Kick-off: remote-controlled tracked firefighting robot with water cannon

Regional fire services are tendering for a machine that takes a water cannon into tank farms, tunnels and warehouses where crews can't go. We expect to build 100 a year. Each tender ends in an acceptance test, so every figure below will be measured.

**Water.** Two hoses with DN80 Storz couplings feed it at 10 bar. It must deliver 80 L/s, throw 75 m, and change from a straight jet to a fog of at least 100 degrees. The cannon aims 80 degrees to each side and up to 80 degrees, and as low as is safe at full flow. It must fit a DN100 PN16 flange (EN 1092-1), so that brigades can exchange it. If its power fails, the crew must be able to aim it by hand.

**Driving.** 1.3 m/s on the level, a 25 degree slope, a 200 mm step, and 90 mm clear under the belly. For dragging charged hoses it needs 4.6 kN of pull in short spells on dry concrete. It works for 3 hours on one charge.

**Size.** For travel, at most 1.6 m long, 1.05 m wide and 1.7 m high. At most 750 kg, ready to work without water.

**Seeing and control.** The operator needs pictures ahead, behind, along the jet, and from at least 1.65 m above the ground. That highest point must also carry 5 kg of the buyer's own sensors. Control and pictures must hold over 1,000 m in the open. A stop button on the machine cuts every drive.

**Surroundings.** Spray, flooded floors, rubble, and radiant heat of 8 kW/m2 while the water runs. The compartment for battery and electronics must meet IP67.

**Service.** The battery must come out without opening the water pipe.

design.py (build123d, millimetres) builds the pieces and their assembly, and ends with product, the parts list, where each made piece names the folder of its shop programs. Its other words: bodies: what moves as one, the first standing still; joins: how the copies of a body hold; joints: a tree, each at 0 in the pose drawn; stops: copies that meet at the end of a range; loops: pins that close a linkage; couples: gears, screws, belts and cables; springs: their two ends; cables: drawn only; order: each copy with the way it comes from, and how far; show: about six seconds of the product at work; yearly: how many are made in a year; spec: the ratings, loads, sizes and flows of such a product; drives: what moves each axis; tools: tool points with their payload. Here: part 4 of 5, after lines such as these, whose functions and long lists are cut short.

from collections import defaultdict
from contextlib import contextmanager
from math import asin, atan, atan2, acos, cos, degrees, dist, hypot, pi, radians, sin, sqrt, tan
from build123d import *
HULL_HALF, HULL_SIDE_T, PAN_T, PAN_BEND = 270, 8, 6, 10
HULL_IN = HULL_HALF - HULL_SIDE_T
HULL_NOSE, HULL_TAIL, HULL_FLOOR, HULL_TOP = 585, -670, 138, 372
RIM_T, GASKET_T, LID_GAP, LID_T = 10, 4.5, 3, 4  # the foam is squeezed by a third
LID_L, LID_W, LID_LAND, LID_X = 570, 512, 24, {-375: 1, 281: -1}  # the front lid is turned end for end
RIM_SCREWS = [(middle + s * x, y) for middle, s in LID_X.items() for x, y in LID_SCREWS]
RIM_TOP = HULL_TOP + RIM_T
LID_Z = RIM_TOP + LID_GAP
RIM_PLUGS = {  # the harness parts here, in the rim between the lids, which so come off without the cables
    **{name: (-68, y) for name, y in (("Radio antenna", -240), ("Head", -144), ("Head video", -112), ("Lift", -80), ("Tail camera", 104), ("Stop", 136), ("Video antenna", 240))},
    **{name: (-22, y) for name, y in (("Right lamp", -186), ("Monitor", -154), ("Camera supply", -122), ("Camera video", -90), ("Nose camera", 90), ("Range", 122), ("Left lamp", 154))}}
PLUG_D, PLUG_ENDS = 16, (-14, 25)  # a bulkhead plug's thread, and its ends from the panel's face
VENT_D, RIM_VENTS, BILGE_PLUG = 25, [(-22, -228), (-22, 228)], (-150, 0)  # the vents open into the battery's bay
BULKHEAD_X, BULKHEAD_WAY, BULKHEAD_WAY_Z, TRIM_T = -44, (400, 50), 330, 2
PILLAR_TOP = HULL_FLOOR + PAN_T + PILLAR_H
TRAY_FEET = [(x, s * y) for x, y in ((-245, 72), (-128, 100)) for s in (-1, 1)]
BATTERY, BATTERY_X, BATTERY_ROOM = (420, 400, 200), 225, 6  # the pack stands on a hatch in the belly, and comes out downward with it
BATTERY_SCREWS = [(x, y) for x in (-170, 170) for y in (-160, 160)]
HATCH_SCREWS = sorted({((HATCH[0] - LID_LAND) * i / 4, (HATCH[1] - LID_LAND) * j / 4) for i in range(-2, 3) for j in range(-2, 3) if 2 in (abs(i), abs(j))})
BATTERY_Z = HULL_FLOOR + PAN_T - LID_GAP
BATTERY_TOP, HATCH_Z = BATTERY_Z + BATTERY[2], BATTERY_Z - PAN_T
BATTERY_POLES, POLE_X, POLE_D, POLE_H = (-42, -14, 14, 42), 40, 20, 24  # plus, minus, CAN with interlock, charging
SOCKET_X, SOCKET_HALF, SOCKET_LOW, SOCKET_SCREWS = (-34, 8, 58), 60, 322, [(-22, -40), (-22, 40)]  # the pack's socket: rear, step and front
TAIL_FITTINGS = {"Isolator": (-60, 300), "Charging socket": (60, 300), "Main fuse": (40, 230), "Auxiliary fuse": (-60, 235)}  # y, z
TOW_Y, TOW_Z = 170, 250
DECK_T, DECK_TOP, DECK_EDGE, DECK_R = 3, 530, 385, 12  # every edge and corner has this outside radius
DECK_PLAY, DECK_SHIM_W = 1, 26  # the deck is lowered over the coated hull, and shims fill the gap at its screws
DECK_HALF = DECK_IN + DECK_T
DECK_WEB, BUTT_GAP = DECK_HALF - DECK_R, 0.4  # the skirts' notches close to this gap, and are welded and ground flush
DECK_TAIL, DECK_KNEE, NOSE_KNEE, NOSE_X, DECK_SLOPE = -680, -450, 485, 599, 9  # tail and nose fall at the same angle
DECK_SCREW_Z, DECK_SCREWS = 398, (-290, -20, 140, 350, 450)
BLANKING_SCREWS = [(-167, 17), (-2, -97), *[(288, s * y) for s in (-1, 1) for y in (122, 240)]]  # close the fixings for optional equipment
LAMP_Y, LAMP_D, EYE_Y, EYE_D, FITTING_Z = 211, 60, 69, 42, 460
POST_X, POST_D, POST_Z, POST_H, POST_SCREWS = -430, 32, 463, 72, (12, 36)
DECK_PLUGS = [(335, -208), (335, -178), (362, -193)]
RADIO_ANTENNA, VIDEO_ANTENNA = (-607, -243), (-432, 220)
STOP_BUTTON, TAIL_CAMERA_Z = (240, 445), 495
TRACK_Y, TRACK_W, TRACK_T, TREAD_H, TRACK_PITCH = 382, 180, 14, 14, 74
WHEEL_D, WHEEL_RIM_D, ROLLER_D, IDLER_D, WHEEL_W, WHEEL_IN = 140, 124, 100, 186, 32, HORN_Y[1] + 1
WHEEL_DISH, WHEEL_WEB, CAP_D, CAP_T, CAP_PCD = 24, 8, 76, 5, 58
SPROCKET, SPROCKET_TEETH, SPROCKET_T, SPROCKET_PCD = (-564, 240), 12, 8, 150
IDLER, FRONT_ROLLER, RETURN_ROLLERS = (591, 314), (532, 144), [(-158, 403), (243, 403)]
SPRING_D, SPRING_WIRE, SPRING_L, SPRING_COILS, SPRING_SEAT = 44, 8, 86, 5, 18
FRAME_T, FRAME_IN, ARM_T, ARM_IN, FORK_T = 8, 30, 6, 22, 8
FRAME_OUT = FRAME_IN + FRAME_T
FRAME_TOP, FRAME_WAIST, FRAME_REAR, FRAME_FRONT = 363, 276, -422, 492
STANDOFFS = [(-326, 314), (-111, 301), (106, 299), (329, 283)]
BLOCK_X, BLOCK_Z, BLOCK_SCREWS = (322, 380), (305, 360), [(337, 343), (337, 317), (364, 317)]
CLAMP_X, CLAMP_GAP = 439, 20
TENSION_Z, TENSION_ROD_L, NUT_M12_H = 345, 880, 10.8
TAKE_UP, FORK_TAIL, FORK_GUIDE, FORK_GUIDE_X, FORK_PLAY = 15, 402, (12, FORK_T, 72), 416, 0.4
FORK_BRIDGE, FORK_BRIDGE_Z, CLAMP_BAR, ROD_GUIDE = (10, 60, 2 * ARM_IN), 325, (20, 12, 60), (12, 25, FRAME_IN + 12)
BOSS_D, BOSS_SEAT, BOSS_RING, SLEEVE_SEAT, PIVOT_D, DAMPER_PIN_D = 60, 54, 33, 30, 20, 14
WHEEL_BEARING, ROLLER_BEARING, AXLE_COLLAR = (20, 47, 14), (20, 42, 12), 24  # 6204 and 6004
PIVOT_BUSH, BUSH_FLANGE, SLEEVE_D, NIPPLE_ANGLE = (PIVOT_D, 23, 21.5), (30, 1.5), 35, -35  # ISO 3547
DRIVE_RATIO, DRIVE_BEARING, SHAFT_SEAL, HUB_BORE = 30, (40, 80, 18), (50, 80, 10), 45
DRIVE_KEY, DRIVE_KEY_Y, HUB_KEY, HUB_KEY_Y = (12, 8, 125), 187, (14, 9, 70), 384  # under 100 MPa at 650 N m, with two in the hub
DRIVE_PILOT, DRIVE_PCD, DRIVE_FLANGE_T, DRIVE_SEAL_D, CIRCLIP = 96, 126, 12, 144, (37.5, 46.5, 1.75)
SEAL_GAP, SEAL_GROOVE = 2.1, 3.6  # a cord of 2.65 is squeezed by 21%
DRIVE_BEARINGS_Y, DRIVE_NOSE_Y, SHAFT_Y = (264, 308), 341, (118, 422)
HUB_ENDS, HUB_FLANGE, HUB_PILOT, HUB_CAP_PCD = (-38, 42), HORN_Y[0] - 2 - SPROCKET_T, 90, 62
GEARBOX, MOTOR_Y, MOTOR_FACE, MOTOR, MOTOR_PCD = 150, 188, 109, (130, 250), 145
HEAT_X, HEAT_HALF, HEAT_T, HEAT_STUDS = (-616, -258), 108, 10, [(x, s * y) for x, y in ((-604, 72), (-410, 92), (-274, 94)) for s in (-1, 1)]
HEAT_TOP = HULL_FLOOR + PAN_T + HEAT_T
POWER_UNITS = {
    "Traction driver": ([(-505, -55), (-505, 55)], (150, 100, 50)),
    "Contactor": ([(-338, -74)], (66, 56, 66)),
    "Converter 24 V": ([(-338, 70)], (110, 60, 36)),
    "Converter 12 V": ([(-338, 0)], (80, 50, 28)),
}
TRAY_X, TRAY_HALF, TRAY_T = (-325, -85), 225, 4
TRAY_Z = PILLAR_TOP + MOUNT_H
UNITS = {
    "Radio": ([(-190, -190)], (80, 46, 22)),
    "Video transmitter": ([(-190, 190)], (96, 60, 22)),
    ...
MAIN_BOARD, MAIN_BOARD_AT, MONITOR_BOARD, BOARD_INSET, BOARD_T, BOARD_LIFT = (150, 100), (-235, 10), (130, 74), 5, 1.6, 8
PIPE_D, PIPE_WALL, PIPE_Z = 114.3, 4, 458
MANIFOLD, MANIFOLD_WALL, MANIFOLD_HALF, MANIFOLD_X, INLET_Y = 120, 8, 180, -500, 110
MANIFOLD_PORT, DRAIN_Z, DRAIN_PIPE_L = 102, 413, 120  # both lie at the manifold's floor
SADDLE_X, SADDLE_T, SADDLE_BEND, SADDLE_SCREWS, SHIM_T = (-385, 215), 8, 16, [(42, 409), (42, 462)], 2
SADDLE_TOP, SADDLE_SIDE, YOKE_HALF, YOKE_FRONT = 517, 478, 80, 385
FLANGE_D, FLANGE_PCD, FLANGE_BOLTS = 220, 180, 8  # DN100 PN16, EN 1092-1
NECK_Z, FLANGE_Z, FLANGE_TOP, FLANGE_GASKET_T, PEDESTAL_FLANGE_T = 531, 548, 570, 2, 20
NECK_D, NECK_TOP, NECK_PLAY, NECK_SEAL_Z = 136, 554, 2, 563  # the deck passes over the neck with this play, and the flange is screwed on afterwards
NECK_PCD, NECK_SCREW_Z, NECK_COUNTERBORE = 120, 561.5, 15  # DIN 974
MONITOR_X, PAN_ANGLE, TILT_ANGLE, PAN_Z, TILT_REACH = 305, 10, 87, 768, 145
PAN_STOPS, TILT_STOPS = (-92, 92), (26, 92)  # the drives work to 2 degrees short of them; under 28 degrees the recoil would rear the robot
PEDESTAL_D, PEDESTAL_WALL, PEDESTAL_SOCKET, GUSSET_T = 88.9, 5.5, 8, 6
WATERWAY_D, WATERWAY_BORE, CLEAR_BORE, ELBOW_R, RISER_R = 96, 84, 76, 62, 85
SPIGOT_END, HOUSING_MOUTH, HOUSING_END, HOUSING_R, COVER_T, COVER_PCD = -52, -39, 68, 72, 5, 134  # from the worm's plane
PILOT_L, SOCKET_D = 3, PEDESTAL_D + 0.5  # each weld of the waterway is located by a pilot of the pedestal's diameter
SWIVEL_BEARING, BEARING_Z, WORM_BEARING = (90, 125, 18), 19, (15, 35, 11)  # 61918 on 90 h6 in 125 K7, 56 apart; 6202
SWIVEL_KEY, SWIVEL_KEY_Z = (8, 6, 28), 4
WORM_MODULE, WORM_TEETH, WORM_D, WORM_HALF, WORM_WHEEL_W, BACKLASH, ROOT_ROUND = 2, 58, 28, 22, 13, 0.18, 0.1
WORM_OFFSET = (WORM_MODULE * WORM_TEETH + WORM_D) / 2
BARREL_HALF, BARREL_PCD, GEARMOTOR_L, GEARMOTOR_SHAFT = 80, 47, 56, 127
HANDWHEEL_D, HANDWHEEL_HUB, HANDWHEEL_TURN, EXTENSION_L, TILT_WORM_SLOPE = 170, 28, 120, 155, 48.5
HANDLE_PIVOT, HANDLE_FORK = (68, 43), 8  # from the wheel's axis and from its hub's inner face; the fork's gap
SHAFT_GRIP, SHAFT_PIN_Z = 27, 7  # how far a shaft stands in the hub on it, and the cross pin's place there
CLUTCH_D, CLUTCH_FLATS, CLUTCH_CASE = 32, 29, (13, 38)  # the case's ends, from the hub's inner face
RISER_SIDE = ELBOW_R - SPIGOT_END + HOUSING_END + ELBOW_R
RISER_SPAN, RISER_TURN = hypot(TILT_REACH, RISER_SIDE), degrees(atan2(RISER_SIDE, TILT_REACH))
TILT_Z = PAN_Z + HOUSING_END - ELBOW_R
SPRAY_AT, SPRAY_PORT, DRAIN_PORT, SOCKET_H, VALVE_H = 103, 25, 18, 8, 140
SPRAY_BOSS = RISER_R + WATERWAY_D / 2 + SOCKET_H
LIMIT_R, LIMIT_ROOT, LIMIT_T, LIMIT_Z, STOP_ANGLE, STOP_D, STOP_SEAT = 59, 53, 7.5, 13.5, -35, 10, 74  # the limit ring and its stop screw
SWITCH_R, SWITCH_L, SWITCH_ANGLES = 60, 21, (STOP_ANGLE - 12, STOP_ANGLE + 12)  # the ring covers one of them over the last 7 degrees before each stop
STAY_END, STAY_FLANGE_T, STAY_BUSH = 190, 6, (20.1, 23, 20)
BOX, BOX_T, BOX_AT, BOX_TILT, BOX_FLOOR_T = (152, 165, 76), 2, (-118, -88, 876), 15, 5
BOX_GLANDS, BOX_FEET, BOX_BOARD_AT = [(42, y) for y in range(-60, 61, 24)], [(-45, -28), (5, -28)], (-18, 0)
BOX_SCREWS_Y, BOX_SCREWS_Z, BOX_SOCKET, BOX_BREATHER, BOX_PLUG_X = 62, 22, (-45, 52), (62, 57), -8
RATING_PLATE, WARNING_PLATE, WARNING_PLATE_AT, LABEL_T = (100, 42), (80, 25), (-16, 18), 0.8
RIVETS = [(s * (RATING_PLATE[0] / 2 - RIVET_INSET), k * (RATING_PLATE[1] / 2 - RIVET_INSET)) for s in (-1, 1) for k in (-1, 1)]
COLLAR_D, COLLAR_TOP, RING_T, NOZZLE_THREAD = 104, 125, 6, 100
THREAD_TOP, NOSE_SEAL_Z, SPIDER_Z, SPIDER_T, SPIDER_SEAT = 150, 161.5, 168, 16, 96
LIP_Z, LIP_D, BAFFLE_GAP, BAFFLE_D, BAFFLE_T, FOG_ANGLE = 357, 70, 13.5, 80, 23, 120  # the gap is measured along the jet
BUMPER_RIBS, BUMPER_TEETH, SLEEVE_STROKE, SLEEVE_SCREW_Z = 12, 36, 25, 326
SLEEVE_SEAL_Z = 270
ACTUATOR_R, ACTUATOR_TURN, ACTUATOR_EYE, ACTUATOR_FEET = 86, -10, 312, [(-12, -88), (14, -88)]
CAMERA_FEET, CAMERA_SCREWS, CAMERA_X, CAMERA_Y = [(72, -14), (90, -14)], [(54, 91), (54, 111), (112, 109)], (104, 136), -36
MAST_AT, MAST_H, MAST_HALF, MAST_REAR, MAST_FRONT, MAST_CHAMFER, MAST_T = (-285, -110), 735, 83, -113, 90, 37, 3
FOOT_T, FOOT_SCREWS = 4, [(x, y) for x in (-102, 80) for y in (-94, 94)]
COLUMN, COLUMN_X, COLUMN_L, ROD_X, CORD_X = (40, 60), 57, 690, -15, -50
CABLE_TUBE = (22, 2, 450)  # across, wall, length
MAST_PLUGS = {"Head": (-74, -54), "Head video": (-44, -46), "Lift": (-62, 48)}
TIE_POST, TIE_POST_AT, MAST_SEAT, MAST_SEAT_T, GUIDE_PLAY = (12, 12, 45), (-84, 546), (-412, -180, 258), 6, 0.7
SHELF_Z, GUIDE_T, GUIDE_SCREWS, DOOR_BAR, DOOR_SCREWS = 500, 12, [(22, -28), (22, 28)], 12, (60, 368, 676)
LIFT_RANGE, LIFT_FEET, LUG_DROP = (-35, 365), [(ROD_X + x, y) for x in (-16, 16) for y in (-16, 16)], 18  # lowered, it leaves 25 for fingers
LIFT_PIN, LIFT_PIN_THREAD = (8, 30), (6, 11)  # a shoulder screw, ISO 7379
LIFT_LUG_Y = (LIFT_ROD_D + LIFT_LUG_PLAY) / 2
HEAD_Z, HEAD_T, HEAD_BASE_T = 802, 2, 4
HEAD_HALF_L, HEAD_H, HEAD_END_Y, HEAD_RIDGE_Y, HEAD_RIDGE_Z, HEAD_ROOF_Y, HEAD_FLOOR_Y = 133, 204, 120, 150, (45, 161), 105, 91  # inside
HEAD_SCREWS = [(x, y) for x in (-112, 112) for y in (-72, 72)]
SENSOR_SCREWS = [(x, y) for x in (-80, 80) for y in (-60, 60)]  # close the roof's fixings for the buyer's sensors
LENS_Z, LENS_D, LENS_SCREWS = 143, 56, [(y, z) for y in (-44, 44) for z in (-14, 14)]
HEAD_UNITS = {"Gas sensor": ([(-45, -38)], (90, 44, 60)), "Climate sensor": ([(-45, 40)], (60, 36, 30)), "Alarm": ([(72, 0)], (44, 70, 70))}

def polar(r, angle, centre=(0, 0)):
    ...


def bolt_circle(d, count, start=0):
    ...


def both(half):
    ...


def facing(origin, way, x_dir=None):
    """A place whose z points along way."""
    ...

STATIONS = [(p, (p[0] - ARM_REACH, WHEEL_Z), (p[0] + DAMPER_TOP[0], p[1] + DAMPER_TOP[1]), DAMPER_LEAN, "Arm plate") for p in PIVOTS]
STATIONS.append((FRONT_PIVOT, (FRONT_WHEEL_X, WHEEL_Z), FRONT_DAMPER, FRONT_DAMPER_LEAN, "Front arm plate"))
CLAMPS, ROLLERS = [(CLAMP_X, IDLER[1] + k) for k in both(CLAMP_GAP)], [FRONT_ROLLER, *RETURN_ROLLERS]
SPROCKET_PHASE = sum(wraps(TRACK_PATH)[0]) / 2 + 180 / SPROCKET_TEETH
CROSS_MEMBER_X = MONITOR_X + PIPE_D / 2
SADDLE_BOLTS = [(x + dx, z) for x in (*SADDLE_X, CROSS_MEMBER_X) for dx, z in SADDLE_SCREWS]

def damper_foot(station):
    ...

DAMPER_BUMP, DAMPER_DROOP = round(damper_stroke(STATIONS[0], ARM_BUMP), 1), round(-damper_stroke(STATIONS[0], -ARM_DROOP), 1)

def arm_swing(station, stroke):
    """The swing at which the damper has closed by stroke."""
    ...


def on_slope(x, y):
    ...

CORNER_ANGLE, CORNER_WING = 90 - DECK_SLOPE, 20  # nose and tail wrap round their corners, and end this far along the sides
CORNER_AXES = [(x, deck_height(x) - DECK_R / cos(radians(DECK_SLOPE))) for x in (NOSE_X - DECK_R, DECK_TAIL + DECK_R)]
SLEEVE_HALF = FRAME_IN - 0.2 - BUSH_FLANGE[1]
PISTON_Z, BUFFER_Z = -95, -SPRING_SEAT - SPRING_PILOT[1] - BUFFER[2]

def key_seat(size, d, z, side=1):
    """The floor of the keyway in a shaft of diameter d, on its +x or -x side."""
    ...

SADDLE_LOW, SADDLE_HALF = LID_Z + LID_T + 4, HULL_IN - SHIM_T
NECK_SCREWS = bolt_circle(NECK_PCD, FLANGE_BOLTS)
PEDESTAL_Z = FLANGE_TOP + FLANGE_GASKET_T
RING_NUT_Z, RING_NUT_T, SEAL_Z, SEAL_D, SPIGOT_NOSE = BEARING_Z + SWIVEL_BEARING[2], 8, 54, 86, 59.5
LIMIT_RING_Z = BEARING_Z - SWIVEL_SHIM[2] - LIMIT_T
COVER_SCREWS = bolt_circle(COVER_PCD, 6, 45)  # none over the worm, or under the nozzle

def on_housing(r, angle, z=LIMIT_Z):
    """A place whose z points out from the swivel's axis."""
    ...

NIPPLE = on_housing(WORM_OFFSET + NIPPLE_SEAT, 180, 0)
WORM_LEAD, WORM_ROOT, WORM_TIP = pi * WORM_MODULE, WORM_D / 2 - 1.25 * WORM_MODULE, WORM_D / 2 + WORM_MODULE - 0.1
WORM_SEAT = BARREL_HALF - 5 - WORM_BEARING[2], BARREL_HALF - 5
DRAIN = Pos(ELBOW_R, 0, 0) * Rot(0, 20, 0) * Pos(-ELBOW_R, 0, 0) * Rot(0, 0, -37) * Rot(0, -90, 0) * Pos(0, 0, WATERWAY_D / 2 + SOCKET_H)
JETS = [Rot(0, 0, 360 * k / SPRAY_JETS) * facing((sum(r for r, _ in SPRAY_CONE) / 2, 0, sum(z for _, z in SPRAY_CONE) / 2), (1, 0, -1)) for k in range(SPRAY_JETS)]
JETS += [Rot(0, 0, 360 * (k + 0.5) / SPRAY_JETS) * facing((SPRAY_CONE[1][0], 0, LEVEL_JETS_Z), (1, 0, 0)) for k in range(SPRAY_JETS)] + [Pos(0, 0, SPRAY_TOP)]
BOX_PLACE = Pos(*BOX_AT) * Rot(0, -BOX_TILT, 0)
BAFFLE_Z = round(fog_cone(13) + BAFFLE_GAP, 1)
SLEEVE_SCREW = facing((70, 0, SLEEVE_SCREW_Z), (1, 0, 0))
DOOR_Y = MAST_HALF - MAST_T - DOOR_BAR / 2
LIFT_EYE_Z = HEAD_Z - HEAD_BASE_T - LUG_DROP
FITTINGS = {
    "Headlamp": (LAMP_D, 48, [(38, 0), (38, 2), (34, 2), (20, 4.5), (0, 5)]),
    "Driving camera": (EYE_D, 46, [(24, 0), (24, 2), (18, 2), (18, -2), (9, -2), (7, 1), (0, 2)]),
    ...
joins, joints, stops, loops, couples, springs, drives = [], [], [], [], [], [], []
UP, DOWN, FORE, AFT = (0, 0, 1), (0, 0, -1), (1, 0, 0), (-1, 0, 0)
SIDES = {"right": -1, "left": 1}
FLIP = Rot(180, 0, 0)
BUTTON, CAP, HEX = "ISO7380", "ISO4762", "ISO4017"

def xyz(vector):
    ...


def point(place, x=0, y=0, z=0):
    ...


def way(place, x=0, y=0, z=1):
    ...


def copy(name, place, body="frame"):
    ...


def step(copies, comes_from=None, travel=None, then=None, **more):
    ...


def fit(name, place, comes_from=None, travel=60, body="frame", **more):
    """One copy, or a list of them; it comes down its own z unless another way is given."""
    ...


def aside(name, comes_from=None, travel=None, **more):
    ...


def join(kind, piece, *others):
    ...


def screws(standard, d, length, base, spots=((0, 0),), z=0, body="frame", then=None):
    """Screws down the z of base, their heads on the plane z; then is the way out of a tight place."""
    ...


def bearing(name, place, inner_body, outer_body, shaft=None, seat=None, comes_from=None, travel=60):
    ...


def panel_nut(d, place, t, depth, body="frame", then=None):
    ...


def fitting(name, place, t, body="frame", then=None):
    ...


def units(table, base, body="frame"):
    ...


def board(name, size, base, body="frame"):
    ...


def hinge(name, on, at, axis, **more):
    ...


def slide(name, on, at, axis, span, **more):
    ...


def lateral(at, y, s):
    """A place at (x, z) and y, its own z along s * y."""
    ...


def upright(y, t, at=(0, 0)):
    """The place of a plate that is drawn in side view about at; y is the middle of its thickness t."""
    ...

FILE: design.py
def build_hull():
    pan, floor = fit("Hull pan", Pos()), HULL_FLOOR + PAN_T
    join("weld", pan, *fit("Pillar", [Pos(x, y, floor) for x, y in TRAY_FEET], travel=250))
    join("weld", pan, fit("Hatch frame", Pos(BATTERY_X, 0, floor), travel=250))
    bulkhead = fit("Bulkhead", facing((BULKHEAD_X - PAN_T / 2, 0, 0), FORE, (0, 1, 0)), UP, 250)
    sides = [fit("Hull side", upright(s * (HULL_IN + HULL_SIDE_T / 2), HULL_SIDE_T), (0, s, 0)) for s in (-1, 1)]
    rim = fit("Hull rim", Pos(0, 0, HULL_TOP), travel=160)
    join("weld", pan, bulkhead, rim, *sides, *fit("Tow eye", [upright(y, RIM_T, (HULL_TAIL, TOW_Z)) for y in both(TOW_Y)], AFT))
    for s, side in zip((-1, 1), sides):
        join("weld", side, rim, bulkhead, *fit("Standoff", [lateral(at, s * HULL_HALF, s) for at in STANDOFFS]))
    join("glue", bulkhead, fit("Bulkhead trim", facing((BULKHEAD_X + PAN_T / 2, 0, BULKHEAD_WAY_Z), FORE, (0, 1, 0)), travel=80, then=[(0, 0, 130)]))
    join("weld", pan, *fit("Weld stud", [Pos(*at, floor) for at in HEAT_STUDS], travel=250))
    fit("Bulkhead plug", [Pos(*at, RIM_TOP) for at in RIM_PLUGS.values()])
    fit("Relief vent", [Pos(*at, RIM_TOP) for at in RIM_VENTS])
    bilge = Pos(*BILGE_PLUG, HULL_FLOOR) * FLIP
    fit("Sealing washer M10", bilge)
    screws(BUTTON, 10, 16, bilge, z=1.5)
    for name, (y, z) in TAIL_FITTINGS.items():
        fitting(name, facing((HULL_TAIL, y, z), AFT), PAN_T, then=[(40, 0, 0), (0, 0, 250)])
    return sides


def shaft_place(s):
    x, z = polar(1, SPROCKET_PHASE)
    return facing((SPROCKET[0], 0, SPROCKET[1]), (0, s, 0), (x, 0, z))


def build_drive(side, s):
    """Motor, gearbox and the shaft in its housing."""
    wall, shaft_at, out = lateral(SPROCKET, 0, s), shaft_place(s), (0, s, 0)
    axis, drive, rotor = facing((SPROCKET[0], s * MOTOR_Y, SPROCKET[1]), FORE, UP), side + " drive", side + " rotor"
    hinge(drive, "frame", (SPROCKET[0], s * TRACK_Y, SPROCKET[1]), (0, 1, 0))
    hinge(rotor, "frame", axis.position, FORE)
    with aside(side + " power unit", path=[[0, -s * 36, 0], [25, 0, 0], [0, 0, 380]]):
        case, output, pinion = step([copy("Gearbox case", wall * Pos(0, 0, MOTOR_Y)), copy("Gearbox output", shaft_at, drive), copy("Gearbox input", axis, rotor)])
        stator, spindle = step([copy("Motor stator", axis * Pos(0, 0, MOTOR_FACE)), copy("Motor rotor", axis * Pos(0, 0, MOTOR_FACE), rotor)], FORE, 60)
        screws(CAP, 8, 25, axis, bolt_circle(MOTOR_PCD, 4, 45), MOTOR_FACE + 12)
    couples.append({"follows": rotor, "drive": drive, "ratio": -s * DRIVE_RATIO, "between": [pinion, output], "unit": True})
    drives.append({"joint": drive, "by": [stator, spindle], "rated": 270, "peak": 650, "speed": 600, "brake": True})
    with aside(side + " shaft", out, 200):
        housing = fit("Drive housing", wall)
        inner, _ = bearing("Drive bearing", wall * Pos(0, 0, DRIVE_BEARINGS_Y[1]), drive, "frame", seat=housing)
        join("press", housing, fit("Shaft seal", wall * Pos(0, 0, DRIVE_NOSE_Y - 2 - SHAFT_SEAL[2])))
        shaft = fit("Drive shaft", shaft_at, travel=240, body=drive)
        join("press", inner, shaft)
        bearing("Drive bearing", wall * Pos(0, 0, DRIVE_BEARINGS_Y[0]), drive, "frame", shaft, housing, (0, -s, 0), 180)
        join("snap", fit("Circlip", shaft_at * Pos(0, 0, DRIVE_BEARINGS_Y[0] - CIRCLIP[2]), (0, -s, 0), 160, drive), shaft)
        fit("Housing seal", wall * Pos(0, 0, HULL_HALF + SEAL_GAP / 2), (0, -s, 0), 160)
        join("press", shaft, fit("Drive key", shaft_at * key_seat(DRIVE_KEY, DRIVE_BEARING[0], DRIVE_KEY_Y), body=drive))  # keys are tapped into N9 keyways
        join("press", shaft, *[fit("Hub key", shaft_at * key_seat(HUB_KEY, HUB_BORE, HUB_KEY_Y, k), body=drive) for k in (-1, 1)])
    fit("Sealing washer M10", [wall * Pos(x, y, HULL_HALF + DRIVE_FLANGE_T) for x, y in bolt_circle(DRIVE_PCD, 6, 30)])
    screws(CAP, 10, 35, wall, bolt_circle(DRIVE_PCD, 6, 30), HULL_HALF + DRIVE_FLANGE_T + 1.5)


def build_electrics():
    step([copy("Battery socket", Pos())], path=[[0, 0, -4], [70, 0, 0], [0, 0, 90]])
    fit("Sealing washer M6", [Pos(*at, RIM_TOP) for at in SOCKET_SCREWS])
    screws(BUTTON, 6, 20, Pos(), SOCKET_SCREWS, RIM_TOP + 1)
    with aside("power electronics", UP, 260):
        fit("Heat plate", Pos(0, 0, HEAT_TOP - HEAT_T))
        units(POWER_UNITS, Pos(0, 0, HEAT_TOP))  # on heat paste, which isn't drawn
    fit("Washer M8", [Pos(*at, HEAT_TOP) for at in HEAT_STUDS], travel=240)
    fit("Lock nut M8", [Pos(*at, HEAT_TOP + 1.6) for at in HEAT_STUDS], travel=240)
    fit("Rubber mount", [Pos(x, y, PILLAR_TOP) for x, y in TRAY_FEET], travel=240)
    with aside("electronics", path=[[0, 0, 12], [-34, 0, 0], [0, 0, 220]]):
        fit("Tray", Pos(0, 0, TRAY_Z))
        units(UNITS, Pos(0, 0, TRAY_Z + TRAY_T))
        board("Main board", MAIN_BOARD, Pos(*MAIN_BOARD_AT, TRAY_Z + TRAY_T))
    screws(BUTTON, 8, 12, Pos(), TRAY_FEET, TRAY_Z + TRAY_T)
    join("glue", "Hull rim-1", *fit("Lid gasket", [lid_place(x, RIM_TOP) for x in LID_X], travel=140))
    fit("Spacer ring", [Pos(*at, RIM_TOP) for at in RIM_SCREWS], travel=140)


def lid_place(x, z):
    return Pos(x, 0, z) * Rot(0, 0, 90 - 90 * LID_X[x])


def close_hull():
    """The lids slide in under the pipework, which stays in place for all service: with the deck and the rear lid off, the tray is reached,
    and a traction driver is lifted above it, drawn forward beside the main pipe, and taken out."""
    for x, s in LID_X.items():
        fit("Lid", lid_place(x, LID_Z), travel=GASKET_T - LID_GAP + 0.5, then=[(-s * 700, 0, 0)])
    fit("Sealing washer M6", [Pos(*at, LID_Z + LID_T) for at in RIM_SCREWS], travel=150)
    screws(BUTTON, 6, 16, Pos(), RIM_SCREWS, LID_Z + LID_T + 1)


def fit_battery():
    """The pack goes in last, and so comes out with nothing else taken off: the robot stands on blocks 200 high, and a trolley jack lowers the hatch."""
    under = Pos(BATTERY_X, 0, HATCH_Z) * FLIP
    with aside("battery", DOWN, BATTERY[2] + POLE_H + 10):
        top = Pos(BATTERY_X, 0, BATTERY_Z)
        join("glue", fit("Battery hatch", Pos(BATTERY_X, 0, HATCH_Z)), fit("Hatch gasket", top))
        fit("Spacer ring", [top * Pos(*at) for at in HATCH_SCREWS])
        fit("Battery", top)
        fit("Sealing washer M10", [under * Pos(*at) for at in BATTERY_SCREWS])
        screws(BUTTON, 10, 25, under, BATTERY_SCREWS, 1.5)
    fit("Sealing washer M6", [under * Pos(*at) for at in HATCH_SCREWS])
    screws(BUTTON, 6, 20, under, HATCH_SCREWS, 1)


def stub_place(y):
    return facing((MANIFOLD_X - MANIFOLD / 2, y, PIPE_Z), AFT)


def build_pipework():
    with aside("pipework", UP, 200):
        riser = fit("Riser pipe", facing((MONITOR_X, 0, NECK_Z + PILOT_L), DOWN, FORE))
        pipe = fit("Main pipe", facing((MANIFOLD_X + MANIFOLD / 2, 0, PIPE_Z), FORE, DOWN), AFT, 200)
        manifold = fit("Manifold", Pos(MANIFOLD_X, 0, PIPE_Z), AFT)
        join("weld", manifold, pipe, *[fit("Manifold end", lateral((MANIFOLD_X, PIPE_Z), s * MANIFOLD_HALF, s)) for s in (-1, 1)], *fit("Inlet stub", [stub_place(y) for y in both(INLET_Y)]))
        saddles = fit("Saddle", [Pos(x, 0, 0) for x in SADDLE_X], DOWN, 140)
        member = fit("Cross member", Pos(CROSS_MEMBER_X, 0, 0), FORE)
        yoke = fit("Yoke", Pos(0, 0, SADDLE_TOP))
        neck = fit("Riser neck", Pos(MONITOR_X, 0, 0))
        join("weld", pipe, *saddles)
        join("weld", riser, pipe, member, yoke, neck)
        join("weld", yoke, member, saddles[1])
    for s in (-1, 1):
        fit("Saddle shim", [upright(s * (HULL_IN - SHIM_T / 2), SHIM_T, (x, 0)) for x in (*SADDLE_X, CROSS_MEMBER_X)], UP, 130)
        for spot in SADDLE_BOLTS:
            place = lateral(spot, s * (SADDLE_HALF - SADDLE_T), -s)
            fit("Lock washer M8", place, travel=10)
            screws(HEX, 8, 20, place, z=2)
    fit("Inlet", [stub_place(y) * Pos(0, 0, 28) for y in both(INLET_Y)], travel=150)
    drain = facing((MANIFOLD_X - MANIFOLD / 2, 0, DRAIN_Z), AFT)
    fit("Drain pipe", drain, travel=20)
    fit("Drain valve", drain * Pos(0, 0, DRAIN_PIPE_L), travel=20)


def build_deck():
    """The deck is lowered over the riser's neck, and the flange goes on after it; for service it lifts off with the mast, once monitor and flange are unbolted."""
    with aside("deck", UP, 200):
        deck = fit("Deck", Pos())
        for e, (x, z) in zip((1, -1), CORNER_AXES):
            out, up = polar(1, CORNER_ANGLE / 2)
            join("weld", deck, *[fit("Ball corner", facing((x, s * DECK_WEB, z), (0, s, 0), (e * out, 0, up)), travel=20) for s in (-1, 1)])  # TIG, ground flush
        join("weld", deck, fit("Hood", Pos(), travel=170), fit("Mast seat", Pos(0, 0, DECK_TOP - DECK_T - MAST_SEAT_T), DOWN, 160))
        join("press", deck, *fit("Clinch nut M6", [Pos(*at, DECK_TOP - DECK_T) * FLIP for at in BLANKING_SCREWS]))
        screws(BUTTON, 6, 10, Pos(), BLANKING_SCREWS, DECK_TOP)
        fitting("Driving camera", facing((DECK_TAIL, 0, TAIL_CAMERA_Z), AFT), DECK_T)
        fitting("Stop button", facing((DECK_TAIL, *STOP_BUTTON), AFT), DECK_T)
        fitting("Video antenna", Pos(*VIDEO_ANTENNA, DECK_TOP), DECK_T)
        fit("Radio antenna", on_slope(*RADIO_ANTENNA))
        panel_nut(16, on_slope(*RADIO_ANTENNA), DECK_T, 20)
        for name, y in (("Headlamp", -LAMP_Y), ("Headlamp", LAMP_Y), ("Driving camera", -EYE_Y), ("Range sensor", EYE_Y)):
            fitting(name, facing((NOSE_X, y, FITTING_Z), FORE), DECK_T)
        fit("Monitor plug", MONITOR_PLUG)
        fit("Bulkhead plug", [Pos(*at, DECK_TOP) for at in DECK_PLUGS[1:]])
        for at in DECK_PLUGS:
            panel_nut(PLUG_D, Pos(*at, DECK_TOP), DECK_T, 20)
    fit("Swivel seal", Pos(MONITOR_X, 0, NECK_SEAL_Z))
    fit("Deck flange", Pos(MONITOR_X, 0, 0))
    screws(CAP, 8, 20, Pos(MONITOR_X, 0, 0), NECK_SCREWS, NECK_SCREW_Z)
    for s in (-1, 1):
        gap = s * (HULL_HALF + DECK_PLAY / 2)
        fit("Side shim", [upright(gap, DECK_PLAY, (x, 0)) for x in DECK_SCREWS], DOWN, 30)
        fit("Post shim", upright(gap, DECK_PLAY, (POST_X, 0)), DOWN, 130)
        screws(BUTTON, 6, 12, lateral((0, DECK_SCREW_Z), s * DECK_HALF, s), [(x, 0) for x in DECK_SCREWS])
        post = Pos(POST_X, s * (DECK_HALF + 12), POST_Z) * Rot(0, 0, 90 - s * 90)
        fit("Eye post", post, (0, s, 0))
        screws(CAP, 8, 30, post * facing((0, 6, 0), (0, 1, 0), UP), [(z, 0) for z in POST_SCREWS])
        fit("Eye bolt", post * Pos(0, 0, POST_H))


def build_track_unit(side, s):
    """Everything is stacked on the outer plate, and the inner one goes on last."""
    middle, drive, wheels, inboard = s * TRACK_Y, side + " drive", [], (0, -s, 0)

    def side_screws(end, spots, d, length, washer=None, t=0, half=FRAME_OUT, body="frame"):
        """Through the outer (end = s) or the inner plate; t is the washers' thickness."""
        seats = [lateral(at, middle + end * half, end) for at in spots]
        if washer:
            fit(washer, seats, travel=10, body=body)
        for seat in seats:
            screws(BUTTON, d, length, seat, z=t, body=body)

    def close_frame(end):
        side_screws(end, [station[0] for station in STATIONS], 10, 25, "Large washer M10", 2.5)
        side_screws(end, [station[2] for station in STATIONS], 8, 16, "Large washer M8", 2)
        side_screws(end, BLOCK_SCREWS, 8, 20)

    def frame_plate(end):
        plate = fit("Frame plate", upright(middle + end * (FRAME_IN + FRAME_T / 2), FRAME_T))
        guides = [facing((FORK_GUIDE_X, middle + end * (ARM_IN + FORK_T / 2), IDLER[1] + z), FORE, UP) for z in both(BOSS_RING + FORK_PLAY + FORK_GUIDE[0] / 2)]
        join("weld", plate, *fit("Fork guide", guides, (0, -end, 0)))
        return plate

    def mount_wheel(kind, at, body, end, turn):
        place = lateral(at, middle + end * WHEEL_IN, end) * Rot(0, 0, -end * turn)
        if kind == "Road wheel":
            with aside(f"{body} {'outer' if end == s else 'inner'}", way(place), 60):
                hub = fit(kind, place, body=body)
                tread = fit("Tyre", place, body=body)
                join("overmould", tread, hub)
        else:
            tread = fit(kind, place, body=body)
        fit("Wheel nut", place * Pos(0, 0, WHEEL_WEB), travel=30, body=body)
        fit("Wheel cap", place * Pos(0, 0, WHEEL_DISH), travel=20, body=body)
        screws(BUTTON, 5, 12, place, bolt_circle(CAP_PCD, 4), WHEEL_DISH + CAP_T, body)
        return tread

    def live_axle(name, kind, at, boss, carrier, turn):
        """Two bearings and the axle; the wheels follow later."""
        body, ends = hinge(f"{side} {name}", carrier, (at[0], middle, at[1]), (0, 1, 0)), [lateral(at, middle, end) for end in (-1, 1)]
        seat, rings = Pos(0, 0, AXLE_COLLAR), "Roller bearing" if kind == "Roller" else "Wheel bearing"
        inner, _ = bearing(rings, ends[0] * seat, body, carrier, seat=boss)
        axle = fit("Axle", ends[1], travel=120, body=body)
        join("press", inner, axle)
        bearing(rings, ends[1] * seat, body, carrier, axle, boss)
        wheels.append((kind, at, body, turn))

    with aside(side + " track frame", (0, s, 0), 130):
        outer_plate = frame_plate(s)
        bosses = fit("Roller boss", [lateral(at, middle, s) for at in ROLLERS], inboard)
        join("weld", outer_plate, *bosses, fit("Rod guide", lateral((FRAME_REAR + ROD_GUIDE[0] / 2, TENSION_Z), middle + s * FRAME_IN, -s)))
        for name, at, boss, turn in zip(("front roller", "rear return roller", "front return roller"), ROLLERS, bosses, (20, 0, 20)):
            live_axle(name, "Roller", at, boss, "frame", turn)
        for name, spots in (("Frame spacer", STANDOFFS), ("Pivot pin", [station[0] for station in STATIONS]), ("Upper damper pin", [station[2] for station in STATIONS])):
            fit(name, [lateral(at, middle, s) for at in spots], inboard)
        fit("Tension block", lateral((0, 0), middle, -1), inboard)
        close_frame(s)
        for k, (station, turn) in enumerate(zip(STATIONS, (40, 0, 15, -5, -12)), 1):
            pivot, at, top, lean, plate = station
            foot, damper = damper_foot(station), Pos(top[0], middle, top[1]) * Rot(0, -lean, 0)
            arm = hinge(f"{side} arm {k}", "frame", (pivot[0], middle, pivot[1]), (0, 1, 0), range=[arm_swing(station, -DAMPER_DROOP), arm_swing(station, DAMPER_BUMP)])
            upper = hinge(f"{side} damper {k}", "frame", damper.position, (0, 1, 0))
            lower = slide(f"{side} damper stroke {k}", upper, damper.position, way(damper), (-DAMPER_DROOP, DAMPER_BUMP))
            loops.append({"between": [lower, arm], "at": [foot[0], middle, foot[1]], "axis": [0, 1, 0]})
            with aside(arm, inboard, 120):
                plates = [fit(plate, upright(middle - s * (ARM_IN + ARM_T / 2), ARM_T, pivot), body=arm)]
                greased = lateral(pivot, middle, -1) * Rot(0, 0, NIPPLE_ANGLE)
                boss, sleeve = fit("Arm boss", lateral(at, middle, s), body=arm), fit("Pivot sleeve", greased, (0, s, 0), body=arm)
                plates.append(fit(plate, upright(middle + s * (ARM_IN + ARM_T / 2), ARM_T, pivot), (0, s, 0), body=arm))
                join("weld", boss, *plates)
                join("weld", sleeve, *plates)
                join("press", sleeve, *[fit("Pivot bush", lateral(pivot, middle + end * SLEEVE_HALF, end), travel=30, body=arm) for end in (-1, 1)])
                fit("Grease nipple", greased * facing((SLEEVE_D / 2, 0, 0), FORE), travel=20, body=arm)
                live_axle(f"wheel {k}", "Road wheel", at, boss, arm, turn)
                piston, buffer, tube, spring = step([copy("Damper rod", damper, upper), copy("Damper buffer", damper * Pos(0, 0, BUFFER_Z), upper), copy("Damper body", damper, lower),
                                                     copy("Damper spring", damper * Pos(0, 0, -SPRING_SEAT - SPRING_L))], way(damper), 80)
                fit("Lower damper pin", lateral(foot, middle, s), body=arm)
                for end in (-1, 1):
                    side_screws(end, [foot], 8, 16, "Washer M8", 1.6, ARM_IN + ARM_T, arm)
            springs.append({"copy": spring, "from": [upper, point(damper, z=-SPRING_SEAT)], "to": [lower, point(damper, z=-SPRING_SEAT - SPRING_L)]})
            stops.extend({"joint": arm, "at": arm_swing(station, stroke), "between": [stop, tube]} for stroke, stop in ((-DAMPER_DROOP, piston), (DAMPER_BUMP, buffer)))
        with aside(side + " fork", inboard, 120):
            plates = [fit("Fork plate", upright(middle + s * (ARM_IN + FORK_T / 2), FORK_T, IDLER))]
            boss = fit("Arm boss", lateral(IDLER, middle, s), inboard)
            bridge = fit("Fork bridge", lateral((FORK_TAIL + FORK_BRIDGE[0] / 2, FORK_BRIDGE_Z), middle + s * ARM_IN, -s))
            plates.append(fit("Inner fork plate", upright(middle - s * (ARM_IN + ARM_T / 2), ARM_T, IDLER), inboard))
            join("weld", boss, *plates)
            join("weld", bridge, *plates)
            live_axle("idler", "Idler", IDLER, boss, "frame", 22)
        # The track is tensioned from outside: the two clamp screws are slackened, and the rod is turned by its jammed nuts beside the sprocket.
        fit("Clamp bar", Pos(CLAMP_X, middle + s * (ARM_IN - CLAMP_BAR[1] / 2), IDLER[1] - CLAMP_BAR[2] / 2), travel=90)
        side_screws(s, CLAMPS, 10, 30)
        tail = FORK_TAIL - TENSION_ROD_L
        fit("Tension rod", facing((tail, middle, TENSION_Z), AFT), travel=TENSION_ROD_L)
        for x in (FRAME_REAR, tail + 2 + 2 * NUT_M12_H, tail + 2 + NUT_M12_H):
            fit("Nut M12", facing((x, middle, TENSION_Z), AFT, UP), travel=70)
        with aside(side + " inner plate", inboard, 80):
            frame_plate(-s)
        close_frame(-s)
        for kind, at, body, turn in wheels:
            mount_wheel(kind, at, body, -s, turn)
    fit("Frame washer", [lateral(at, middle + s * FRAME_OUT, s) for at in STANDOFFS], travel=20)
    for at in STANDOFFS:
        screws(CAP, 12, 100, lateral(at, middle + s * (FRAME_OUT + 3), s))
    hub_at = shaft_place(s) * Pos(0, 0, TRACK_Y)
    with aside(side + " sprocket", (0, s, 0), 130):
        fit("Sprocket hub", hub_at, body=drive)
        for face in (hub_at * FLIP, hub_at):
            disc = fit("Sprocket disc", face * Pos(0, 0, HUB_FLANGE), body=drive)
            screws(BUTTON, 10, 25, face, bolt_circle(SPROCKET_PCD, 6), HUB_FLANGE + SPROCKET_T, drive)
    fit("Hub cap", hub_at * Pos(0, 0, HUB_ENDS[1]), body=drive)
    screws(HEX, 12, 30, hub_at, z=HUB_ENDS[1] + ARM_T, body=drive)
    screws(BUTTON, 6, 16, hub_at, bolt_circle(HUB_CAP_PCD, 4, 45), HUB_ENDS[1] + ARM_T, drive)
    track = fit("Track", lateral((0, 0), middle, -1), (0, s, 0), 220)
    treads = [(body, mount_wheel(kind, at, body, s, turn)) for kind, at, body, turn in wheels]
    couples.extend({"follows": body, "drive": drive, "between": [tread, disc], "belt": track} for body, tread in treads)


TURRET = Pos(MONITOR_X, 0, 0) * Rot(0, 0, PAN_ANGLE)
PAN_SWIVEL = TURRET * Pos(0, 0, PAN_Z)

TILT_SWIVEL = TURRET * facing((TILT_REACH, ELBOW_R - SPIGOT_END, TILT_Z), (0, 1, 0), (sin(radians(TILT_WORM_SLOPE)), 0, cos(radians(TILT_WORM_SLOPE))))
RISER = TURRET * Pos(0, 0, PAN_Z + HOUSING_END) * Rot(0, 0, RISER_TURN)
RETURN_ELBOW = TURRET * facing((TILT_REACH, RISER_SIDE - ELBOW_R, TILT_Z), (0, 1, 0), UP)
NOZZLE = TURRET * Pos(TILT_REACH, 0, TILT_Z) * Rot(0, 90 - TILT_ANGLE, 0)
ACTUATOR = NOZZLE * Rot(0, 0, ACTUATOR_TURN)
CONTROL_BOX = TURRET * BOX_PLACE
VALVE = RISER * Pos(SPRAY_AT, 0, SPRAY_BOSS) * Rot(0, 0, 205 - RISER_TURN)
WORM_AXIS = facing((-WORM_OFFSET, 0, 0), (0, -1, 0), FORE)
PAN_BOLT_WAYS, TILT_BOLT_WAYS = (-105, -105, -165, 135, 75, 15), (-45, -105, -105, -120, 55, -15)
MONITOR_PLUG = Pos(*DECK_PLUGS[0], DECK_TOP) * Rot(0, 0, PAN_ANGLE)
MAST = Pos(*MAST_AT, DECK_TOP)
HEAD = MAST * Pos(0, 0, HEAD_Z)


def dress_spigot(swivel, spigot, joint, body):
    """The nut clamps inner rings, worm wheel and limit ring, the last two on one key; cover and outer rings turn with the housing."""
    fit("Swivel cover", swivel, travel=110, body="pan")
    _, first = bearing("Swivel bearing", swivel * Pos(0, 0, -RING_NUT_Z), body, "pan", travel=110)
    join("press", spigot, fit("Swivel key", swivel * key_seat(SWIVEL_KEY, SWIVEL_BEARING[0], SWIVEL_KEY_Z), travel=40, body=body))
    gear = fit("Worm wheel", swivel, travel=90, body=body)
    ring = fit(joint.capitalize() + " limit ring", swivel * Pos(0, 0, LIMIT_RING_Z), body=body)
    fit("Swivel shim", swivel * Pos(0, 0, LIMIT_RING_Z + LIMIT_T), body=body)
    _, second = bearing("Swivel bearing", swivel * Pos(0, 0, BEARING_Z), body, "pan")
    fit("Ring nut", swivel * Pos(0, 0, RING_NUT_Z), body=body)
    fit("Swivel seal", swivel * Pos(0, 0, SEAL_Z), body=body)
    return gear, ring, (first, second)


def limit_swivel(joint, swivel, ring):
    """Stop screw and both end switches, which stand in the way of the bearings and so go in after them."""
    screw, = screws(CAP, STOP_D, 20, swivel * on_housing(STOP_SEAT, STOP_ANGLE), body="pan")
    stops.extend({"joint": joint, "at": at, "between": [ring, screw]} for at in next(j["range"] for j in joints if j["name"] == joint))
    for angle in SWITCH_ANGLES:
        fit("Proximity switch", swivel * on_housing(SWITCH_R, angle), travel=15, body="pan")


def close_swivel(swivel, housing, races, ways):
    """Each bolt is brought in sideways, from the angle given."""
    join("press", housing, *races)
    for (x, y), angle in zip(COVER_SCREWS, ways):
        screws(HEX, 5, 16, swivel * FLIP, [(x, -y)], COVER_T - HOUSING_MOUTH, "pan", [Vector(way(swivel * FLIP, *polar(1, angle), 0)) * 260])


def worm_drive(joint, swivel, housing, gear, motor_turn):
    """Runs in waterproof EP 2 grease: at a friction of 0.1 it is 41% efficient, gives 70 N m for the gearmotor's 3, and still locks itself."""
    axis = swivel * WORM_AXIS
    body, face = hinge(joint + " worm", "pan", axis.position, way(axis)), axis * Pos(0, 0, BARREL_HALF)
    worm = fit("Worm", axis, travel=170, body=body, lead=WORM_LEAD, at=xyz(axis.position))
    for end in (axis, axis * FLIP):
        bearing("Worm bearing", end * Pos(0, 0, WORM_SEAT[0]), body, "pan", worm, housing, travel=45)
    fit("Worm cap", axis * FLIP * Pos(0, 0, BARREL_HALF), travel=20, body="pan")
    screws(BUTTON, 5, 16, axis * FLIP, bolt_circle(BARREL_PCD, 4, 45), BARREL_HALF + 6, "pan")
    fit("Grease nipple", swivel * NIPPLE, travel=15, body="pan")
    case, output = step([copy("Gearmotor case", face * Rot(0, 0, motor_turn), "pan"), copy("Gearmotor output", face, body)], way(axis), 100)
    couples.append({"follows": body, "drive": joint, "ratio": WORM_TEETH, "between": [worm, gear]})
    drives.append({"joint": joint, "by": [case, output], "rated": 70, "peak": 90, "speed": 15})
    return face, body, output


def cross_pin(place, body, *through):
    join("press", fit("Cross pin", place * facing((0, -10, 0), (0, 1, 0)), travel=25, body=body), *through)


def handwheel(joint, place, body, shaft):
    """The wheel drives its shaft through a slip clutch."""
    wheel, turned = joint + " handwheel", place * Rot(0, 0, HANDWHEEL_TURN)
    hub, case = step([copy("Slip clutch hub", place, body), copy("Slip clutch case", turned, wheel)], way(place), 40)
    hinge(wheel, body, place.position, way(place), holds_by=[hub, case])
    cross_pin(place * Pos(0, 0, SHAFT_PIN_Z), body, hub, shaft)
    seat = turned * Pos(0, 0, CLUTCH_CASE[0])
    piece = fit("Handwheel", seat, travel=40, body=wheel)
    screws(BUTTON, 5, 10, seat, z=HANDWHEEL_HUB, body=wheel)
    cross_pin(seat * Pos(HANDLE_PIVOT[0], 0, HANDLE_PIVOT[1]), wheel, piece, fit("Handwheel handle", seat, travel=20, body=wheel))


def build_monitor():
    hinge("pan", "frame", PAN_SWIVEL.position, UP, range=[stop - PAN_ANGLE for stop in PAN_STOPS])
    hinge("tilt", "pan", NOZZLE.position, way(TURRET, 0, -1, 0), range=[stop - TILT_ANGLE for stop in TILT_STOPS])
    slide("spray", "tilt", NOZZLE.position, way(NOZZLE), (-SLEEVE_STROKE, 0))
    base, hub_z = Pos(MONITOR_X, 0, PEDESTAL_Z), GEARMOTOR_SHAFT - SHAFT_GRIP
    fit("Flange gasket", base * Pos(0, 0, -FLANGE_GASKET_T))
    with aside("pedestal", UP, 60):
        flange = fit("Pedestal flange", base)
        tube = fit("Pedestal tube", base * Pos(0, 0, PEDESTAL_FLANGE_T - PEDESTAL_SOCKET))
        for k in range(4):
            join("weld", fit("Gusset", base * Rot(0, 0, 90 * k) * upright(0, GUSSET_T, (PEDESTAL_D / 2, PEDESTAL_FLANGE_T)), UP, 150), flange, tube)
        spigot = fit("Swivel spigot", PAN_SWIVEL)
        join("weld", tube, flange, spigot)
        pan_gear, pan_ring, pan_races = dress_spigot(PAN_SWIVEL, spigot, "pan", "frame")
    bolts = bolt_circle(FLANGE_PCD, FLANGE_BOLTS, 22.5)
    fit("Washer M16", [base * Pos(x, y, PEDESTAL_FLANGE_T) for x, y in bolts], travel=250)
    screws(HEX, 16, 45, base, bolts, PEDESTAL_FLANGE_T + 3)
    with aside("turret", UP, 200):
        riser = fit("Riser bend", RISER, body="pan")
        pan_housing = fit("Swivel housing", PAN_SWIVEL, DOWN, body="pan")
        elbow = fit("Return elbow", RETURN_ELBOW, DOWN, 130, "pan")
        tilt_housing = fit("Swivel housing", TILT_SWIVEL, way(TURRET, 0, -1, 0), 2 * PILOT_L, "pan", then=[Vector(way(TURRET, 1, 0, 0)) * 200])
        join("weld", riser, pan_housing, elbow, fit("Curtain socket", VALVE, body="pan"))
        join("weld", elbow, tilt_housing, fit("Drain socket", RETURN_ELBOW * DRAIN, body="pan"))
        with aside("outlet", way(TURRET, 0, -1, 0), 105):
            spigot = fit("Swivel spigot", TILT_SWIVEL, body="tilt")
            elbow = fit("Outlet elbow", NOZZLE * facing((0, ELBOW_R, 0), (0, -1, 0), UP), body="tilt")
            join("weld", elbow, spigot, fit("Outlet collar", NOZZLE, body="tilt"))
            tilt_gear, tilt_ring, tilt_races = dress_spigot(TILT_SWIVEL, spigot, "tilt", "tilt")
        close_swivel(TILT_SWIVEL, tilt_housing, tilt_races, TILT_BOLT_WAYS)
    close_swivel(PAN_SWIVEL, pan_housing, pan_races, PAN_BOLT_WAYS)
    limit_swivel("pan", PAN_SWIVEL, pan_ring)
    limit_swivel("tilt", TILT_SWIVEL, tilt_ring)
    face, body, output = worm_drive("pan", PAN_SWIVEL, pan_housing, pan_gear, 0)
    with aside("control box", way(face), 100):
        fit("Box floor", CONTROL_BOX, body="pan")
        fit("Gland", [CONTROL_BOX * Pos(*at) * FLIP for at in BOX_GLANDS], body="pan")
        fit("Box bracket", CONTROL_BOX, way(CONTROL_BOX, z=-1), body="pan")
        screws(BUTTON, 5, 10, CONTROL_BOX * FLIP, [(x, -y) for x, y in BOX_FEET], FOOT_T, "pan")
        board("Monitor board", MONITOR_BOARD, CONTROL_BOX * Pos(*BOX_BOARD_AT, BOX_FLOOR_T) * Rot(0, 0, 90), "pan")
        with aside("box shell", way(CONTROL_BOX), 90):  # a bead of silicone, which isn't drawn, closes the seam to the floor
            shell = fit("Box shell", CONTROL_BOX, body="pan")
            front, flank = CONTROL_BOX * facing((BOX[0] / 2, 0, 0), FORE, (0, 1, 0)), CONTROL_BOX * lateral((0, BOX[2] / 2), -BOX[1] / 2, -1)
            fitting("Service socket", front * Pos(*BOX_SOCKET), BOX_T, "pan")
            fit("Box breather", front * Pos(*BOX_BREATHER), travel=20, body="pan")
            panel_nut(PLUG_D, front * Pos(*BOX_BREATHER), BOX_T, 20, "pan")
            join("glue", shell, fit("Warning plate", front * Pos(*WARNING_PLATE_AT), body="pan"))
            fit("Rating plate", flank, body="pan")
            fit("Plate rivet", [flank * Pos(*at, LABEL_T) for at in RIVETS], travel=10, body="pan")
        for s in (-1, 1):
            screws(BUTTON, 4, 8, CONTROL_BOX * facing((s * BOX[0] / 2, 0, BOX_SCREWS_Z), (s, 0, 0), (0, 1, 0)), [(y, 0) for y in both(BOX_SCREWS_Y)], body="pan")
    screws(CAP, 5, 70, face, bolt_circle(BARREL_PCD, 4, 45), GEARMOTOR_L + FOOT_T, "pan")
    handwheel("pan", face * Pos(0, 0, hub_z), body, output)
    face, body, output = worm_drive("tilt", TILT_SWIVEL, tilt_housing, tilt_gear, 90)
    shaft = fit("Handwheel shaft", face * Pos(0, 0, hub_z), travel=40, body=body)
    cross_pin(face * Pos(0, 0, hub_z + SHAFT_PIN_Z), body, shaft, output)
    with aside("handwheel stay", way(face), 220):
        join("press", fit("Handwheel stay", face, body="pan"), fit("Stay bush", face * Pos(0, 0, STAY_END - STAY_BUSH[2]), body="pan"))
    screws(CAP, 5, 70, face, bolt_circle(BARREL_PCD, 4, 45), GEARMOTOR_L + STAY_FLANGE_T, "pan")
    handwheel("tilt", face * Pos(0, 0, hub_z + EXTENSION_L - SHAFT_GRIP), body, shaft)
    fit("Drain valve", RETURN_ELBOW * DRAIN, travel=20, body="pan")
    fit("Curtain valve", VALVE, body="pan")
    with aside("spray head", way(VALVE), 60):
        fit("Spray head", VALVE * Pos(0, 0, VALVE_H), body="pan")
        for jet in JETS:
            fit("Spray nozzle", VALVE * Pos(0, 0, VALVE_H) * jet, travel=10, body="pan")
    with aside("nozzle ring", way(NOZZLE), 100):
        fit("Nozzle ring", NOZZLE * Pos(0, 0, COLLAR_TOP), body="tilt")
        fit("Camera bracket", NOZZLE, way(NOZZLE, z=-1), body="tilt")
        screws(BUTTON, 5, 10, NOZZLE * FLIP, [(x, -y) for x, y in CAMERA_FEET], DECK_T - COLLAR_TOP, "tilt")
        fit("Nozzle camera", NOZZLE, way(NOZZLE, 1, 0, 0), body="tilt")
        screws(BUTTON, 4, 10, NOZZLE * lateral((0, 0), CAMERA_Y - DECK_T, -1), CAMERA_SCREWS, body="tilt")
    fit("Collar seal", NOZZLE * Pos(0, 0, NOSE_SEAL_Z), body="tilt")
    with aside("nozzle", way(NOZZLE), 60):
        fit("Nozzle body", NOZZLE, body="tilt")
        fit("Spider", NOZZLE * Pos(0, 0, SPIDER_Z), way(NOZZLE, z=-1), body="tilt")
        fit("Baffle stem", NOZZLE, travel=210, body="tilt")
        fit("Nut M12", NOZZLE * Pos(0, 0, SPIDER_Z) * FLIP, body="tilt")
        fit("Baffle", NOZZLE, body="tilt")
        screws(CAP, 10, 40, NOZZLE, z=BAFFLE_Z + BAFFLE_T, body="tilt")
        fit("Sleeve seal", NOZZLE * Pos(0, 0, SLEEVE_SEAL_Z), travel=100, body="tilt")
        sleeve = fit("Nozzle sleeve", ACTUATOR, travel=140, body="spray")
        join("glue", sleeve, fit("Bumper", NOZZLE, travel=90, body="spray"))
        screws(BUTTON, 5, 6, ACTUATOR * SLEEVE_SCREW, body="spray")  # closes the fixing for a foam tube
    by = step([copy("Nozzle actuator", ACTUATOR, "tilt"), copy("Nozzle actuator rod", ACTUATOR, "spray")], way(ACTUATOR, 0, -1, 0), 60)
    screws(CAP, 6, 16, ACTUATOR * FLIP, [(x, -y) for x, y in ACTUATOR_FEET], -COLLAR_TOP, "tilt")
    screws(CAP, 6, 30, ACTUATOR * lateral((0, ACTUATOR_EYE), -ACTUATOR_R - 4, -1), body="spray")
    drives.append({"joint": "spray", "by": by, "rated": 500, "peak": 700, "speed": 8})


def build_mast():
    slide("lift", "frame", point(MAST, COLUMN_X, 0, MAST_H), UP, LIFT_RANGE)
    with aside("mast", UP, 60):
        sleeve = fit("Mast sleeve", MAST)
        shelf = fit("Mast shelf", MAST * Pos(0, 0, SHELF_Z), AFT, 210)
        bars = fit("Door bar", [MAST * Pos(MAST_REAR + MAST_T, y, 0) for y in both(DOOR_Y)], AFT)
        posts = fit("Tie post", [MAST * lateral(TIE_POST_AT, s * (MAST_HALF - MAST_T), -s) for s in (-1, 1)], UP, 220)
        plate = fit("Mast foot", MAST, DOWN)
        join("weld", sleeve, shelf, *bars, *posts, plate, fit("Mast cap", MAST * Pos(0, 0, MAST_H - MAST_T)))
        for at in MAST_PLUGS.values():
            fit("Bulkhead plug", MAST * Pos(*at, FOOT_T), travel=45, then=[(-100, 0, 0)])
            panel_nut(PLUG_D, MAST * Pos(*at, FOOT_T), FOOT_T, 20)
        for z in (SHELF_Z, MAST_H - MAST_T):
            fit("Column guide", MAST * Pos(0, 0, z - GUIDE_T), AFT, 210)
            screws(BUTTON, 5, 16, MAST, GUIDE_SCREWS, z + MAST_T)
        foot = MAST * Pos(ROD_X, 0, FOOT_T) * Rot(0, 0, 90)
        by = step([copy("Lift actuator", foot), copy("Lift rod", MAST * Pos(ROD_X, 0, FOOT_T), "lift")], AFT, 140)
        screws(BUTTON, 6, 16, MAST * FLIP, LIFT_FEET)
        door = MAST * facing((MAST_REAR + MAST_T, 0, 0), AFT, (0, -1, 0))
        fit("Mast door", door)
        screws(BUTTON, 5, 12, door, [(y, z) for y in both(DOOR_Y) for z in DOOR_SCREWS], MAST_T)
    screws(BUTTON, 6, 14, MAST, FOOT_SCREWS, FOOT_T)
    drives.append({"joint": "lift", "by": by, "rated": 1000, "peak": 1100, "speed": 20})
    with aside("head", UP, 720):
        base = fit("Head base", HEAD * Pos(0, 0, -HEAD_BASE_T), body="lift")
        column = fit("Column", HEAD * Pos(COLUMN_X, 0, -HEAD_BASE_T - COLUMN_L), DOWN, body="lift")
        join("weld", base, column, *fit("Lift lug", [MAST * upright(y, FOOT_T, (ROD_X, LIFT_EYE_Z)) for y in both(LIFT_LUG_Y + FOOT_T / 2)], DOWN, body="lift"))
        join("weld", base, fit("Cable tube", HEAD * Pos(CORD_X, 0, -CABLE_TUBE[2]), DOWN, body="lift"))
        units(HEAD_UNITS, HEAD, "lift")
        with aside("head shell", UP, 100):
            floor = fit("Head floor", HEAD, body="lift")
            join("press", floor, *fit("Clinch nut M5", [HEAD * Pos(x, y, HEAD_T) for x, y in HEAD_SCREWS], body="lift"))
            sides = [fit("Head side", HEAD * Rot(0, 0, 90 - 90 * s), (0, s, 0), body="lift") for s in (-1, 1)]
            with aside("head roof", UP, 60):
                roof = fit("Head roof", HEAD, body="lift")
                join("press", roof, *fit("Clinch nut M6", [HEAD * Pos(*at, HEAD_H) * FLIP for at in SENSOR_SCREWS], body="lift"))
                screws(BUTTON, 6, 10, HEAD, SENSOR_SCREWS, HEAD_H + HEAD_T, "lift")
            lens = HEAD * facing((HEAD_HALF_L, 0, 0), FORE, (0, 1, 0))
            ends = [fit("Head face", lens, body="lift"), fit("Head back", HEAD * facing((-HEAD_HALF_L, 0, 0), AFT, (0, -1, 0)), body="lift")]
            for panel in (floor, roof):
                join("weld", panel, *sides, *ends)
            for panel in ends:
                join("weld", panel, *sides)
            step([copy("Head camera", lens * Pos(0, LENS_Z), "lift")], path=[[-40, 0, 0], [0, 0, -190]])
            screws(BUTTON, 3, 8, lens * Pos(0, LENS_Z), LENS_SCREWS, HEAD_T, "lift")
        screws(BUTTON, 5, 10, HEAD * FLIP, HEAD_SCREWS, HEAD_BASE_T, "lift")
    fit("Shoulder screw", MAST * lateral((ROD_X, LIFT_EYE_Z), -LIFT_LUG_Y - FOOT_T, -1), travel=45, body="lift")
    fit("Lock nut M6", MAST * lateral((ROD_X, LIFT_EYE_Z), LIFT_PIN[1] - LIFT_LUG_Y - FOOT_T, 1), travel=20, body="lift")


build_hull()
for side, s in SIDES.items():
    build_drive(side, s)
build_electrics()
build_pipework()
close_hull()
build_deck()
for side, s in SIDES.items():
    build_track_unit(side, s)
build_monitor()
build_mast()
fit_battery()


# ======== Electrics
# 48 V, 140 A rated and 360 A peak: battery > its socket > 300 A fuse > isolator > contactor on 70 mm2, then 35 mm2 to each traction driver; minus likewise. The leads are silicone-insulated.
#   Each traction motor has three cables to its driver: phases (3 x 25 mm2; 75 A rated, 180 A for the 10 s that the driver allows), 24 V brake, encoder.
#   The drivers and the battery hang on the main board's CAN, which stays inside the hull. The charging socket goes to the battery's own protected port.
#   Behind the isolator a 15 A fuse feeds both converters. Both fuses are changed from outside, at the tail.
# 24 V, 15 A: converter > main board > headlamps, contactor coil, the monitor's logic, and a relay > mast actuator (H-bridge), the brakes' supply, and the monitor's motors.
#   The stop button lies in series with the coils of contactor and relay, so every drive loses its supply and the brakes close; its second contact tells the controller.
#   The monitor's cable (motors, logic, CAN) leaves through a CAN repeater and an 8 A breaker; its logic stays on through a stop, and so keeps the encoders' count.
#   Monitor board: H-bridges for pan and tilt (motor and Hall encoder in one cable) and the nozzle's actuator; the curtain valve; an end switch for each of the four stops.
#   Encoders and end switches have a fused 24 V of their own.
# 12 V, 8 A, of which 3.9 are drawn: converter > main board > the 433 MHz radio, and these, each with its draw and its own fuse, which holds 73% of its rating at 60 C:
#   video encoder 0.5 of 1.1 A; 1.4 GHz video transmitter 1 of 2 A; head camera 0.42 of 0.75 A; nose, tail and nozzle cameras 0.25 of 0.5 A each; range sensor 0.05 of 0.3 A;
#   the head's cable (12 V, CAN, alarm) 0.7 of 1.1 A, through the second CAN repeater > gas sensor > climate sensor > alarm.
#   The pictures go from the four cameras to the encoder, and from it by Ethernet to the transmitter.
# Each branch that leaves the hull has its own self-resetting fuse or current limit, each CAN branch its own repeater, and each signal from outside a series resistor and a clamp
#   before the controller's pin; no 3.3 V leaves a board. So a burnt cable stops neither controller, radio, tracks nor the other cameras.
# Every such cable parts at a plug in the hull's rim, and lies in a loop in the duct, long enough to plug it in with the deck propped up.
cables = []
WHITE, ORANGE = "white plastic", "orange rubber"
TRAY_TOP, RIM_LANE, LOW_LANE, HIGH_LANE, LOOP_LANE, DUCT_LANE = TRAY_Z + TRAY_T, 337, 358, 373, 436, 490
POWER_LANE, PHASE_LANE, SADDLE_LANE, SERVICE_LOOP = 268, 34, 108, 200  # a height, two distances from the middle, and half of a loop's slack


def cable(d, *corners, finish="black rubber", bend=0):
    """Through corners (x, y, z), or (body, place) off the frame; each is rounded by 4 d, or above the deck by bend, where the straights allow it."""
    owners, p = zip(*[(c[0], Vector(c[1])) if isinstance(c[0], str) else ("frame", Vector(c)) for c in corners])
    ways = [(b - a).normalized() for a, b in zip(p, p[1:])]
    wants = [0] + [max(4 * d, bend * (at.Z > DECK_TOP)) * tan(radians(a.get_angle(b)) / 2) for at, a, b in zip(p[1:], ways, ways[1:])] + [0]
    room = [min(1, (b - a).length / (u + v + 1)) for a, b, u, v in zip(p, p[1:], wants, wants[1:])]
    through = [[owners[0], xyz(p[0]), xyz(ways[0])]]
    for k in range(1, len(p) - 1):
        for along, s in ((ways[k - 1], -1), (ways[k], 1)):
            at = p[k] + along * (s * wants[k] * min(room[k - 1], room[k]))
            if (at - Vector(through[-1][1])).length > 2 and (at - p[-1]).length > 2:
                through.append([owners[k], xyz(at), xyz(along)])
    cables.append({"d": d, "finish": finish, "through": through + [[owners[-1], xyz(p[-1]), xyz(ways[-1])]]})


def at_height(place, z):
    return place[0], place[1], z


def terminal(name, along=0, d=0, k=0):
    """On the plug of a unit on the tray or the heat plate; a cable of diameter d lies flat on it."""
    (ats, size), floor = (UNITS[name], TRAY_TOP) if name in UNITS else (POWER_UNITS[name], HEAT_TOP)
    return ats[k][0] + along, ats[k][1], floor + size[2] + d / 2


def above(name, along, lane=POWER_LANE, k=0):
    """Straight up from a unit's plug."""
    return [terminal(name, along, 0, k), at_height(terminal(name, along, 0, k), lane)]


def behind(name, y=0, z=0, length=60):
    """Straight forward from a terminal of a fitting in the tail."""
    x, at = HULL_TAIL + FITTINGS[name][1], TAIL_FITTINGS[name]
    return [(x + step, at[0] + y, at[1] + z) for step in (0, length)]
